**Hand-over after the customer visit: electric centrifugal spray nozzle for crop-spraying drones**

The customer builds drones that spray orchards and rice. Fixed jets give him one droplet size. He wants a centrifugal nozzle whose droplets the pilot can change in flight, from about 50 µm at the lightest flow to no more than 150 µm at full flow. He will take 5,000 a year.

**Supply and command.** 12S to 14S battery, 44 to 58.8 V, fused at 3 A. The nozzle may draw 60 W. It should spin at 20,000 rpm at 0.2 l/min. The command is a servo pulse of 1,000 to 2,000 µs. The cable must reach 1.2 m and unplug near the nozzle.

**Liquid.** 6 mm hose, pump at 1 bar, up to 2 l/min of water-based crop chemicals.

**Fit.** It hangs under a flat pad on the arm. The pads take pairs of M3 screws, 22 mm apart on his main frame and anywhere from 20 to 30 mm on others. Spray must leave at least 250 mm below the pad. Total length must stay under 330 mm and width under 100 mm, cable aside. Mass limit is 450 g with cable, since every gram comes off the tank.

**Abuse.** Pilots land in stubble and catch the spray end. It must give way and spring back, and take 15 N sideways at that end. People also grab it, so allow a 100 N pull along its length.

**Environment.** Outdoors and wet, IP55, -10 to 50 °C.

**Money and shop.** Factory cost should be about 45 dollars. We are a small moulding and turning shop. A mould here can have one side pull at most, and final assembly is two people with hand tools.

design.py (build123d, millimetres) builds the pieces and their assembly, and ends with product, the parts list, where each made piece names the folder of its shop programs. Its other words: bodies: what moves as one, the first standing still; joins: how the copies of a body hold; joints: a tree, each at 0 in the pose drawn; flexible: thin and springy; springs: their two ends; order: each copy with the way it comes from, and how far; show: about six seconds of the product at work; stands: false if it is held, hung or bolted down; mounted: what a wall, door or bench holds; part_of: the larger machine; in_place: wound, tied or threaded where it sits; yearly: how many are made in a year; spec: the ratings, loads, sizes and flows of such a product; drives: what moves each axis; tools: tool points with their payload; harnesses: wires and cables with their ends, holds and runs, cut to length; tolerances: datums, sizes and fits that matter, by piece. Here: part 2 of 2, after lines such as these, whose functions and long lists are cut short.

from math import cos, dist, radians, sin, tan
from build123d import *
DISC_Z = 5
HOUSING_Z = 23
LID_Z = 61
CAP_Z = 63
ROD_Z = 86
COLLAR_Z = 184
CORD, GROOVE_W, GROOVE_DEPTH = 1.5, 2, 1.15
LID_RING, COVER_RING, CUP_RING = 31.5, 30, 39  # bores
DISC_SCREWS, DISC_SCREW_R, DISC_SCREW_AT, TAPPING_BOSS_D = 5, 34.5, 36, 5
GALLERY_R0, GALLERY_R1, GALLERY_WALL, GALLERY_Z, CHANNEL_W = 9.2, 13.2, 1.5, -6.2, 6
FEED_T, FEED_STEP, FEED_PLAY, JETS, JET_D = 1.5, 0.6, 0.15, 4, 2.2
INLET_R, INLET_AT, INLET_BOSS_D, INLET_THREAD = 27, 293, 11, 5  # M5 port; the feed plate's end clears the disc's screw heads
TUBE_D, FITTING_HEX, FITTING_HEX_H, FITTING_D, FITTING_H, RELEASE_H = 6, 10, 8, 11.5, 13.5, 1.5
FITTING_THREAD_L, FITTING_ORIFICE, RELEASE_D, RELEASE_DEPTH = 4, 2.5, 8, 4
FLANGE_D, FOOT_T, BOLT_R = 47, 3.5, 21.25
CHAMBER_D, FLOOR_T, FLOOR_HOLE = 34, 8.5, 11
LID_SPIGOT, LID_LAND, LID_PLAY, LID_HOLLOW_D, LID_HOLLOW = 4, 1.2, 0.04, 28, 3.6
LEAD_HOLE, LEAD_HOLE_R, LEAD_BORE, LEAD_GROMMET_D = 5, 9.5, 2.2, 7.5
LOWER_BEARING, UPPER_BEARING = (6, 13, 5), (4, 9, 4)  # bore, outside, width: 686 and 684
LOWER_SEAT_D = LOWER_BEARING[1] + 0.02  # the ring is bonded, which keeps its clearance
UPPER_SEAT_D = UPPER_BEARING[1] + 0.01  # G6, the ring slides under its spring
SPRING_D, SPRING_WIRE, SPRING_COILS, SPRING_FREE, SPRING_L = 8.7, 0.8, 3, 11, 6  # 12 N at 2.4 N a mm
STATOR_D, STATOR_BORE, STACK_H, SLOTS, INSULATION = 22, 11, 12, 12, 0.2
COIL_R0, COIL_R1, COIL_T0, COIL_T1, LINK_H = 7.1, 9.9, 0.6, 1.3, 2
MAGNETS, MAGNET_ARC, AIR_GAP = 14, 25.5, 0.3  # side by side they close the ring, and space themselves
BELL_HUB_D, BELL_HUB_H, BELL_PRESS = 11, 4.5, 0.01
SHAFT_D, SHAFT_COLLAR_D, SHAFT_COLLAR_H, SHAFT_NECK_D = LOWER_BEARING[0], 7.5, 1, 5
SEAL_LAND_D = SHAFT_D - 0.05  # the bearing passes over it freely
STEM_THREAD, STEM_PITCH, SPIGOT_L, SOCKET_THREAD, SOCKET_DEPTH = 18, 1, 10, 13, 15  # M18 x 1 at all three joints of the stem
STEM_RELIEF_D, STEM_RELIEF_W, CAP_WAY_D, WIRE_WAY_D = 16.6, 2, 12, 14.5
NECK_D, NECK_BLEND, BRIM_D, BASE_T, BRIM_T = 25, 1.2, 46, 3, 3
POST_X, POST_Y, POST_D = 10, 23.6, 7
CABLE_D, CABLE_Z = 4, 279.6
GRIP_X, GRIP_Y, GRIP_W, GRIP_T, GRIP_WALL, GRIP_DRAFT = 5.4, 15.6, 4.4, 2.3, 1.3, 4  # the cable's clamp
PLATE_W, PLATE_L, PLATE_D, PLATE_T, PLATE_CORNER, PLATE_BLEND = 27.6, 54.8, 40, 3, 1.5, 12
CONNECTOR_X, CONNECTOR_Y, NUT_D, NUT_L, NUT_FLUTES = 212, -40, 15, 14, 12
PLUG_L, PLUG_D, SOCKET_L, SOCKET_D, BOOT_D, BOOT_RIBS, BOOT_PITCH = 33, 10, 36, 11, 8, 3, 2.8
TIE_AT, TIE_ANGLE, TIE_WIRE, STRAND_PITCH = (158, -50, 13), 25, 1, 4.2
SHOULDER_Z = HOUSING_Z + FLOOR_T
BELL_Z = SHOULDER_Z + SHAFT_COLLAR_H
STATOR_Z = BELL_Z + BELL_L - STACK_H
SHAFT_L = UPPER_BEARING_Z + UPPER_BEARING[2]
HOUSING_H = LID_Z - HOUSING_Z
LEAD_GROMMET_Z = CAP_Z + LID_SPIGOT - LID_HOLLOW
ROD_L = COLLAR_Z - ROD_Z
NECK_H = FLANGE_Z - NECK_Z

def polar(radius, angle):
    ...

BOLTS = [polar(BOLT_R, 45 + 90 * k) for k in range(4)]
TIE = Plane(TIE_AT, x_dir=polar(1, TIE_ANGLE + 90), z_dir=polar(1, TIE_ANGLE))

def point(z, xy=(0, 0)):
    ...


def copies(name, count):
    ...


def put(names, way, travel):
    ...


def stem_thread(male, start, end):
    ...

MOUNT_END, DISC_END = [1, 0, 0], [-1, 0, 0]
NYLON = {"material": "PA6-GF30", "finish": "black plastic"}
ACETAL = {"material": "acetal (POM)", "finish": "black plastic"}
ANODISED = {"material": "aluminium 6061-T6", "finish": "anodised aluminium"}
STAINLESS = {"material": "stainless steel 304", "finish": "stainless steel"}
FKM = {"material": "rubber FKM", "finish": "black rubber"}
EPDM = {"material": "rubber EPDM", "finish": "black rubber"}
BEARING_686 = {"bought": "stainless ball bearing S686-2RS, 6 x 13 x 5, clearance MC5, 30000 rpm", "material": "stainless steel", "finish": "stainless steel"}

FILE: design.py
BEARING_684 = {"bought": "stainless ball bearing S684-2RS, 4 x 9 x 4, clearance MC5, 30000 rpm", "material": "stainless steel", "finish": "stainless steel"}
FITTING = "compact push-in fitting M5, 6 mm tube, straight, with FKM face seal, 10 bar"
IN_LINE = {"bought": "waterproof in-line connector M12, 4 pins, overmoulded, IP67, 250 V 4 A", "material": "PVC", "finish": "black plastic"}

# Rails: VBAT from the drone's 12S to 14S battery, fused there at 3 A, 44 to 58.8 V, 1.4 A, through Supply cable and Pigtail to J1;
#   +10V from U1, 40 mA, for the gate drivers; +3V3 from U2, 25 mA, for the microcontroller and the current amplifier.
# Motor: half bridges Q1 to Q6 (100 V), through J2 (3 A) and Motor leads; 3 A, and 4 A for the seconds of spin-up.
#   The bridges step the voltage down, so the battery gives 60 W at most. No encoder or brake: it runs on its back EMF and coasts.
# Command: a servo pulse of 1000 to 2000 us on J1.3; without it the bridges turn off. The stop is the drone's.
#   Commutation, that cut-off and those limits are the work of firmware, which is loaded at TP1 to TP5 and is no part of this design.
CORES = [("VBAT", "red", 1.4), ("GND", "black", 1.4), ("PULSE", "white", 0.01), ("PULSE_GND", "yellow", 0.02)]
CABLE = {"kind": "4x0.2 cable", "d": CABLE_D, "cores": [[net, str(pin), str(pin), colour, amps] for pin, (net, colour, amps) in enumerate(CORES, 1)]}
PHASES = [("PHASE_A", "blue"), ("PHASE_B", "green"), ("PHASE_C", "orange")]
JACKET_PAST = 8  # how far the jacket goes on from the clamp's middle
SERVICE_LOOP = [(-3, -2.6, 1.5), (-9, -3, 2), (-14, -2, 2), (-16, 2.5, 1.5), (-14.5, 8, 1.5), (-11, 13.5, 1.5), (-5, 17, 1)]  # x, y, lift
HANK_IN = [  # the coiled cable passes the tie seven times: three loops up to the strand in its middle, and three after it
    [167, -44, 8], [160, -51, 9], [152, -56, 9], [144, -63, 12], [136, -76, 22], [129, -92, 32], [122, -102, 36], [115, -109, 35],
    [108, -112, 29], [104, -112, 21], [103, -108, 12], [105, -102, 6], [112, -92, 3], [125, -76, 3], [139, -60, 5], [152, -51, 9],
    [161, -46, 9], [169, -37, 10], [183, -27, 7], [202, -18, 3], [218, -11, 3], [229, -9, 8], [236, -10, 15], [238, -13, 24],
    [236, -18, 31], [230, -24, 36], [220, -29, 38], [206, -32, 35], [187, -34, 26], [171, -38, 18], [160, -44, 13], [149, -49, 12],
    [131, -54, 7], [112, -56, 3], [98, -60, 3], [90, -66, 4], [86, -73, 9], [88, -80, 16], [94, -85, 23], [102, -88, 27], [112, -87, 27],
    [121, -82, 25], [131, -70, 17], [138, -62, 13], [147, -55, 13]]
HANK_OUT = [
    [168, -45, 13], [183, -23, 11], [194, -13, 8], [206, -9, 7], [217, -9, 9], [227, -15, 11], [235, -25, 13], [239, -37, 15],
    [238, -49, 16], [232, -57, 17], [222, -62, 17], [209, -63, 16], [191, -57, 15], [173, -50, 16], [163, -50, 17], [151, -55, 16],
    [141, -53, 16], [127, -48, 18], [113, -48, 18], [103, -53, 19], [96, -60, 21], [93, -70, 24], [95, -79, 28], [102, -85, 31],
    [111, -88, 32], [122, -85, 31], [131, -78, 28], [140, -63, 23], [147, -53, 20], [155, -49, 17], [165, -44, 18], [179, -38, 26],
    [194, -36, 34], [213, -39, 39], [227, -42, 40], [237, -45, 36], [242, -49, 29], [243, -53, 20], [238, -56, 12], [229, -57, 6],
    [214, -57, 3], [195, -54, 4], [175, -51, 10]]
SHRINK_AT, JACKET_END, JACKET_WAY = [159, -54.5, 13], [145, -68, 12], [-0.5, -0.85, 0]
BARE_LEADS = [  # where each core ends, the way that it leaves that end, and its length and way from the jacket
    ([126, -79, 12], [0.6, -0.8, 0], [36, [140, -81, 12], [133, -87, 12]]), ([114, -78, 2], [1, -0.3, 0.3], [38, [130, -80, 8]]),
    ([125, -77, 8], [1, -0.2, 0.1], [25, [136, -77, 10]]), ([128, -75, 9], [1, -0.3, 0.1], [21, [137, -75, 11]])]

HARNESSES = [
    {"name": "Motor leads", "after": "@stem",
     "ends": {"motor": {"on": "Wound stator-1", "by": "lead", "at": point(STATOR_Z + STACK_H + LINK_H, (COIL_R1 - 0.7, 0)), "out": MOUNT_END,
                        "row": [0, 1, 0], "pitch": 1.2, "after": "Wound stator-1"},
              "board": {"board": "Controller-1", "ref": "J2", "fitted_in_place": True, "amps": 3, "mm2": 0.34}},  # CLIK-Mate of 2.0 pitch
     "holds": {"lid": {"by": "Lead grommet-1", "at": point(LEAD_GROMMET_Z, (LEAD_HOLE_R, 0)), "along": MOUNT_END, "after": "Wound stator-1"}},
     "runs": [["motor", 9.5, "lid"], ["lid", 235, point(ROD_Z), point(COLLAR_Z), "board"]],
     "wires": [[net, f"board.{pin}", f"motor.{pin}", f"AWG22 PTFE {colour}", 3] for pin, (net, colour) in enumerate(PHASES, 1)]},
    # The pigtail goes through the loose cup, takes its housing and is clamped there. Its cores are the service loop.
    {"name": "Pigtail", "after": "Cable grommet-1",
     "ends": {"board": {"board": "Controller-1", "ref": "J1", "fitted_in_place": True},
              "jacket": {"by": "strip", "at": point(CABLE_Z, (0, JACKET_PAST - GRIP_Y)), "along": [0, 1, 0]},
              "plug": {"on": "Cable plug-1", "by": "mould", "at": [CONNECTOR_X + PLUG_L, CONNECTOR_Y, NUT_D / 2], "out": MOUNT_END}},
     "holds": {"grip": {"by": "Cable clamp-1", "at": point(CABLE_Z, (0, -GRIP_Y)), "along": [0, 1, 0], "after": "Cable clamp-1"}},
     "runs": [["plug", 74, [259, -41, 10], [271, -42, 21], [278, -35, 39], point(CABLE_Z, (0, -PLATE_L / 2)), "grip", JACKET_PAST, "jacket"],
              {"via": ["jacket", 53, *[point(CABLE_Z + lift, (x, y)) for x, y, lift in SERVICE_LOOP], "board"], "dressed": True}],
     "cables": [{**CABLE, "from": "plug", "to": "jacket"}],
     "wires": [[net, f"jacket.{pin}", f"board.{pin}", f"0.2 mm2 {colour}", amps] for pin, (net, colour, amps) in enumerate(CORES, 1)]},
    {"name": "Supply cable",
     "ends": {"socket": {"on": "Cable socket-1", "by": "mould", "at": [CONNECTOR_X - SOCKET_L, CONNECTOR_Y, NUT_D / 2], "out": DISC_END},
              "jacket": {"by": "strip", "at": JACKET_END, "along": JACKET_WAY},
              **{colour: {"by": "open", "at": end, "out": out} for (_, colour, _), (end, out, _) in zip(CORES, BARE_LEADS)}},
     "holds": {"tie": {"by": "Twist tie-1", "at": list(TIE_AT), "along": list(TIE.z_dir)},
               "shrink": {"at": SHRINK_AT, "along": list(-TIE.z_dir)}},
     "runs": [{"via": ["socket", 601, *HANK_IN, "tie", 584, *HANK_OUT, "shrink"], "dressed": True},
              {"via": ["shrink", 20, "jacket"], "cover": "shrink"},
              *[["jacket", *way, colour] for (_, colour, _), (_, _, way) in zip(CORES, BARE_LEADS)]],
     "cables": [{**CABLE, "from": "socket", "to": "jacket"}],
     "wires": [[net, f"jacket.{pin}", f"{colour}.1", f"0.2 mm2 {colour}", amps] for pin, (net, colour, amps) in enumerate(CORES, 1)]},
]

product = {
    "name": "Centrifugal spray nozzle for an agricultural drone",
    "yearly": 5000,
    "pieces": {
        "Finned housing": {"folder": "housing", **ANODISED},
        "Motor lid": {"folder": "lid", **ANODISED, "finish": "grey anodised"},
        "Rotor bell": {"folder": "bell", "material": "free-cutting steel 11SMnPb30", "finish": "zinc steel"},
        "Shaft": {"folder": "shaft", "material": "stainless steel 420", "finish": "stainless steel"},
        "Preload spring": {"folder": "spring", **STAINLESS},
        "Slinger hub": {"folder": "hub", "material": "stainless steel 303", "finish": "stainless steel"},
        "Cover": {"folder": "cover", **ACETAL},
        "Feed plate": {"folder": "feed_plate", **ACETAL},
        "Lower disc plate": {"folder": "lower_plate", **ACETAL},
        "Toothed disc": {"folder": "toothed_disc", **ACETAL},
        "Flared cap": {"folder": "cap", **NYLON, "threads": [stem_thread(True, ROD_Z - CAP_Z + STEM_RELIEF_W, ROD_Z - CAP_Z + SPIGOT_L)]},
        "Rod": {"folder": "rod", "material": "aluminium 6063-T6", "finish": "black anodised",  # hot-surface sign lasered on two sides
                "threads": [stem_thread(False, 0, SOCKET_THREAD), stem_thread(False, ROD_L, ROD_L - SOCKET_THREAD)]},
        "Collar": {"folder": "collar", **ANODISED, "finish": "black anodised", "threads": [stem_thread(True, -STEM_RELIEF_W, -SPIGOT_L)]},
        "Sleeve": {"folder": "sleeve", "material": "rubber CR", "finish": "black rubber"},
        "Eared flange": {"folder": "flange", **NYLON, "threads": [stem_thread(False, -NECK_H, BASE_T - STEM_PITCH)]},
        "Mount cup": {"folder": "cup", **NYLON},
        "Cable clamp": {"folder": "clamp", **NYLON},
        "Mount bracket": {"folder": "bracket", **NYLON},
        "Controller": {"folder": "controller", "material": "FR4", "finish": "green"},
        "Wound stator": {"bought": "stator 2212 for a brushless motor: epoxy-coated core of insulated 0.2 mm electrical steel NO20, "
                                   "12 coils, three-phase class H winding, 500 KV, 0.4 ohm, 60 V 60 W",
                         "material": "copper on silicon steel", "finish": "copper", "grams": 21},
        "Magnet": {"bought": "neodymium arc magnet N42SH, 12 x 5.4 x 1.7", "material": "neodymium", "finish": "nickel", "grams": 0.81},
        "Lower bearing outer ring": {**BEARING_686, "grams": 1.8},
        "Lower bearing inner ring": {**BEARING_686, "grams": 0.9},
        "Upper bearing outer ring": {**BEARING_684, "grams": 0.7},
        "Upper bearing inner ring": {**BEARING_684, "grams": 0.3},
        "Shaft seal": {"bought": "rotary shaft seal 6 x 12 x 2, springless lip, FKM, greased, 10 m/s", **FKM, "grams": 0.4},
        "Vent membrane": {"bought": "weldable vent membrane, ePTFE on a nylon backing, 6 mm, oleophobic, IP67", "material": "PA6", "finish": "white plastic", "grams": 0.01},
        "Inlet fitting": {"bought": FITTING, "material": "brass", "finish": "nickel", "grams": 7,
                          "threads": [{"male": True, "d": INLET_THREAD, "pitch": 0.8, "from": [0, 0, 0], "to": [0, 0, -FITTING_THREAD_L]}]},
        "Inlet release ring": {"bought": FITTING, **ACETAL, "grams": 0.2},
        "Lid O-ring": {"bought": f"ORING {LID_RING}x{CORD}", **FKM},
        "Cover O-ring": {"bought": f"ORING {COVER_RING}x{CORD}", **FKM},
        "Cup O-ring": {"bought": f"ORING {CUP_RING}x{CORD}", **FKM},
        "Lead grommet": {"bought": "push-in sleeve grommet for a 5 mm hole, bore 2.2, 6.4 long", **EPDM, "grams": 0.15},
        "Cable grommet": {"bought": "sleeved strain relief grommet for a 6 mm hole, 4 mm cable, 2 mm panel", **EPDM, "grams": 0.17},
        "Cable plug": {**IN_LINE, "grams": 4},
        "Plug coupling ring": {**IN_LINE, "grams": 1},
        "Cable socket": {**IN_LINE, "grams": 4.5},
        "Twist tie": {"bought": "twist tie, PVC-covered wire 1 x 90", "material": "PVC", "finish": "black plastic", "grams": 0.2, "flexible": True},
        "Cap screw, thread lock": {"bought": "ISO4762 M2.5x8", **STAINLESS},
        "Cover screw, thread lock": {"bought": "ISO4762 M2.5x8", **STAINLESS},
        "Cup screw, thread lock": {"bought": "ISO4762 M2.5x8", **STAINLESS},
        "Bracket screw, thread lock": {"bought": "ISO4762 M3x12", **STAINLESS},
        "Board screw": {"bought": "TAPPING 2.2x6.5", **STAINLESS},
        "Clamp screw": {"bought": "TAPPING 2.2x6.5", **STAINLESS},
        "Disc screw": {"bought": "TAPPING 2.2x6.5", **STAINLESS},
        "Ear insert": {"bought": "INSERT M2.5x4"},
        "Port insert": {"bought": "INSERT M5x5", **STAINLESS},
        "Post insert": {"bought": "INSERT M3x6"},
        "Disc washer": {"bought": "large washer ISO7093 M3, 9 x 0.8, stainless", **STAINLESS, "grams": 0.35},
        "Disc nut": {"bought": "ISO10511 M3", **STAINLESS},
    },
    "bodies": {
        "stem": ["Mount bracket-1"],
        "disc": ["Shaft-1", "Lower bearing inner ring-1", "Upper bearing inner ring-1", "Rotor bell-1", *copies("Magnet", MAGNETS),
                 "Slinger hub-1", "Lower disc plate-1", "Toothed disc-1", *copies("Disc screw", DISC_SCREWS), "Disc washer-1", "Disc nut-1"],
    },
    "joins": [
        ["Lower bearing outer ring-1", "Finned housing-1", "glue"],  # retaining compound
        ["Shaft seal-1", "Finned housing-1", "press"],
        ["Lower bearing inner ring-1", "Shaft-1", "press"],
        ["Upper bearing inner ring-1", "Shaft-1", "press"],
        ["Rotor bell-1", "Shaft-1", "press"],
        *[[name, "Rotor bell-1", "glue"] for name in copies("Magnet", MAGNETS)],  # north and south in turn
        ["Wound stator-1", "Motor lid-1", "glue"],  # retaining compound for 175 C; its leads clock it on the grommet
        ["Lead grommet-1", "Motor lid-1", "press"],
        ["Slinger hub-1", "Lower disc plate-1", "press"],  # knurled; its head and the washer shut the plate in
        *[["Sleeve-1", name, "overmould"] for name in copies("Collar", 2)],  # on primed, grooved tails
        ["Vent membrane-1", "Eared flange-1", "weld"],  # round its rim, with a hot ring
        *[[name, "Eared flange-1", "press"] for name in copies("Ear insert", 2)],  # all inserts are knurled and set hot
        *[[name, "Mount bracket-1", "press"] for name in copies("Post insert", 2)],
        ["Port insert-1", "Cover-1", "press"],
        ["Feed plate-1", "Cover-1", "weld"],  # by laser on the flat faces, through a black that the beam passes
    ],
    "joints": [{"name": "spin", "type": "hinge", "on": "stem", "moves": "disc", "at": point(STATOR_Z), "axis": MOUNT_END}],
    "springs": [{"copy": "Preload spring-1", "from": ["stem", point(SHAFT_L)], "to": ["stem", point(SHAFT_L + SPRING_L)]}],
    # 19.1 N mm an ampere at 3 and 4 A, less 7 N mm for iron, bearings and seal
    "drives": [{"joint": "spin", "by": ["Wound stator-1", "Rotor bell-1"], "rated": 0.050, "peak": 0.069, "speed": 20000 * 6}],
    "tools": [{"on": "Lower disc plate-1", "at": point(DISC_Z), "payload_kg": 0.005}],  # the liquid on the disc
    "order": [
        {"put": ["Finned housing-1"]},
        put("Shaft seal-1", DISC_END, 10),
        {"group": "rotor", "steps": [  # each press ends on a shoulder; balanced to G6.3 before the bearings go on
            {"put": ["Shaft-1"]},
            put("Rotor bell-1", MOUNT_END, 30),
            *[put(copies("Magnet", MAGNETS)[pole::2], MOUNT_END, 20) for pole in (0, 1)],
            put(["Lower bearing outer ring-1", "Lower bearing inner ring-1"], DISC_END, 35),
            put(["Upper bearing outer ring-1", "Upper bearing inner ring-1"], MOUNT_END, 10)]},
        put("@rotor", MOUNT_END, 70),
        {"group": "lid", "steps": [
            {"put": ["Motor lid-1"]}, put("Lid O-ring-1", DISC_END, 25), put("Lid O-ring-2", MOUNT_END, 8), put("Lead grommet-1", MOUNT_END, 15),
            put("Wound stator-1", DISC_END, 20), put("Preload spring-1", DISC_END, 30)]},
        put("@lid", MOUNT_END, 30),  # the tube takes the upper bearing before the stator meets the magnets
        {"group": "sleeve", "steps": [{"put": copies("Collar", 2)}, put("Sleeve-1", [0, 1, 0], 30)]},
        {"group": "stem", "steps": [  # each thread is screwed to its shoulder on epoxy, which locks and seals it
            {"put": ["Flared cap-1"]}, put("Rod-1", MOUNT_END, 15), put("@sleeve", MOUNT_END, 15), put("Eared flange-1", MOUNT_END, 15),
            put(copies("Ear insert", 2), MOUNT_END, 10), put("Vent membrane-1", MOUNT_END, 10)]},
        put("@stem", MOUNT_END, 15),
        *[{"put": [name], "path": [[20, 0, 0], [0, 3 * y, -3 * x]]} for name, (x, y) in zip(copies("Cap screw, thread lock", 4), BOLTS)],
        put("Controller-1", MOUNT_END, 15),
        put(copies("Board screw", 2), MOUNT_END, 20),
        put("Cup O-ring-1", MOUNT_END, 20),
        {"group": "cup", "steps": [
            {"put": ["Mount cup-1"]}, put("Cable grommet-1", [0, -1, 0], 15), put("Cable clamp-1", DISC_END, 15),
            put(copies("Clamp screw", 2), DISC_END, 20)]},
        put("@cup", MOUNT_END, 20),
        put(copies("Cup screw, thread lock", 2), MOUNT_END, 25),
        {"group": "bracket", "steps": [{"put": ["Mount bracket-1"]}, put(copies("Post insert", 2), DISC_END, 10)]},
        put("@bracket", MOUNT_END, 20),
        put(copies("Bracket screw, thread lock", 2), DISC_END, 20),
        {"group": "cover", "steps": [
            {"put": ["Cover-1"]}, put("Port insert-1", MOUNT_END, 10), put("Feed plate-1", DISC_END, 10), put("Cover O-ring-1", MOUNT_END, 10)]},
        put("@cover", DISC_END, 35),
        put(copies("Cover screw, thread lock", 4), DISC_END, 30),
        put(["Inlet fitting-1", "Inlet release ring-1"], MOUNT_END, 8),
        {"group": "disc", "steps": [
            {"put": ["Lower disc plate-1"]}, put("Slinger hub-1", MOUNT_END, 15), put("Toothed disc-1", MOUNT_END, 15),
            put(copies("Disc screw", DISC_SCREWS), MOUNT_END, 15)]},
        put("@disc", DISC_END, 25),  # balanced first on its cone to G6.3 by shallow drilled spots, which differ from disc to disc
        put("Disc washer-1", DISC_END, 10),
        put("Disc nut-1", DISC_END, 10),
        put(["Cable plug-1", "Plug coupling ring-1", "Cable socket-1"], [0, -1, 0], 30),  # each half comes moulded on its cable
        {"put": ["Twist tie-1"], "in_place": "tied"},
    ],
    "tolerances": {
        "Shaft": {"features": [{"at": [SHAFT_D / 2, 0, SHOULDER_Z - 2], "size": [0, 0.005], "ra": 0.4},  # a light press in the inner rings
                               {"at": [UPPER_BEARING[0] / 2, 0, SHAFT_L - 2], "size": [0, 0.005], "ra": 0.4},
                               {"at": [SHAFT_D / 2, 0, BELL_Z + 2], "size": "js5"},
                               {"at": [SEAL_LAND_D / 2, 0, HOUSING_Z], "size": "h8", "ra": 0.4}]},
        "Finned housing": {"features": [{"at": [LOWER_SEAT_D / 2, 0, FLOOR_T - 2], "size": "JS7"},
                                        {"at": [CHAMBER_D / 2, 0, HOUSING_H - 2], "size": "H7"}]},
        "Motor lid": {"features": [{"at": [UPPER_SEAT_D / 2, 0, SHAFT_L - LID_Z], "size": "JS6"}]},
        "Flared cap": {"features": [{"at": [CHAMBER_D / 2, 0, LID_SPIGOT / 2], "size": "H9"}]},
        "Rotor bell": {"features": [{"at": [(SHAFT_D - BELL_PRESS) / 2, 0, BELL_HUB_H / 2], "size": "JS6"}]},
    },
    "harnesses": HARNESSES,
    "show": [{"move": {"spin": 180}, "seconds": 1.5}, {"move": {"spin": 1800}, "seconds": 4.5, "steady": True}],
    "stands": False,
    "mounted": ["Mount bracket-1"],
    "part_of": "agricultural spraying drone",
    "spec": {
        "grams": 345,
        "volts": 58.8, "watts": 60, "ip": 55, "rpm": 20000, "celsius": [-10, 50], "use": "outdoor, wet",
        "loads": [  # a knock at the disc that folds the sleeve, about and along the line of the posts; a hand's pull; the pump
            {"on": "Finned housing-1", "newtons": 15, "way": [0, -POST_X, -POST_Y], "at": point(HOUSING_Z)},
            {"on": "Finned housing-1", "newtons": 15, "way": [0, POST_Y, -POST_X], "at": point(HOUSING_Z)},
            {"on": "Finned housing-1", "newtons": 100, "way": DISC_END, "at": point(HOUSING_Z)},
            {"in": "Cover-1", "bar": 1}],
        "flows": [{"of": "water", "bar": 1, "bore": 2, "in": point(HOUSING_Z + FOOT_T + FITTING_H, polar(INLET_R, INLET_AT)),
                   "out": point(HOUSING_Z + GALLERY_Z - FEED_T / 2, polar((GALLERY_R0 + GALLERY_R1) / 2, INLET_AT + 135))}],
    },
}
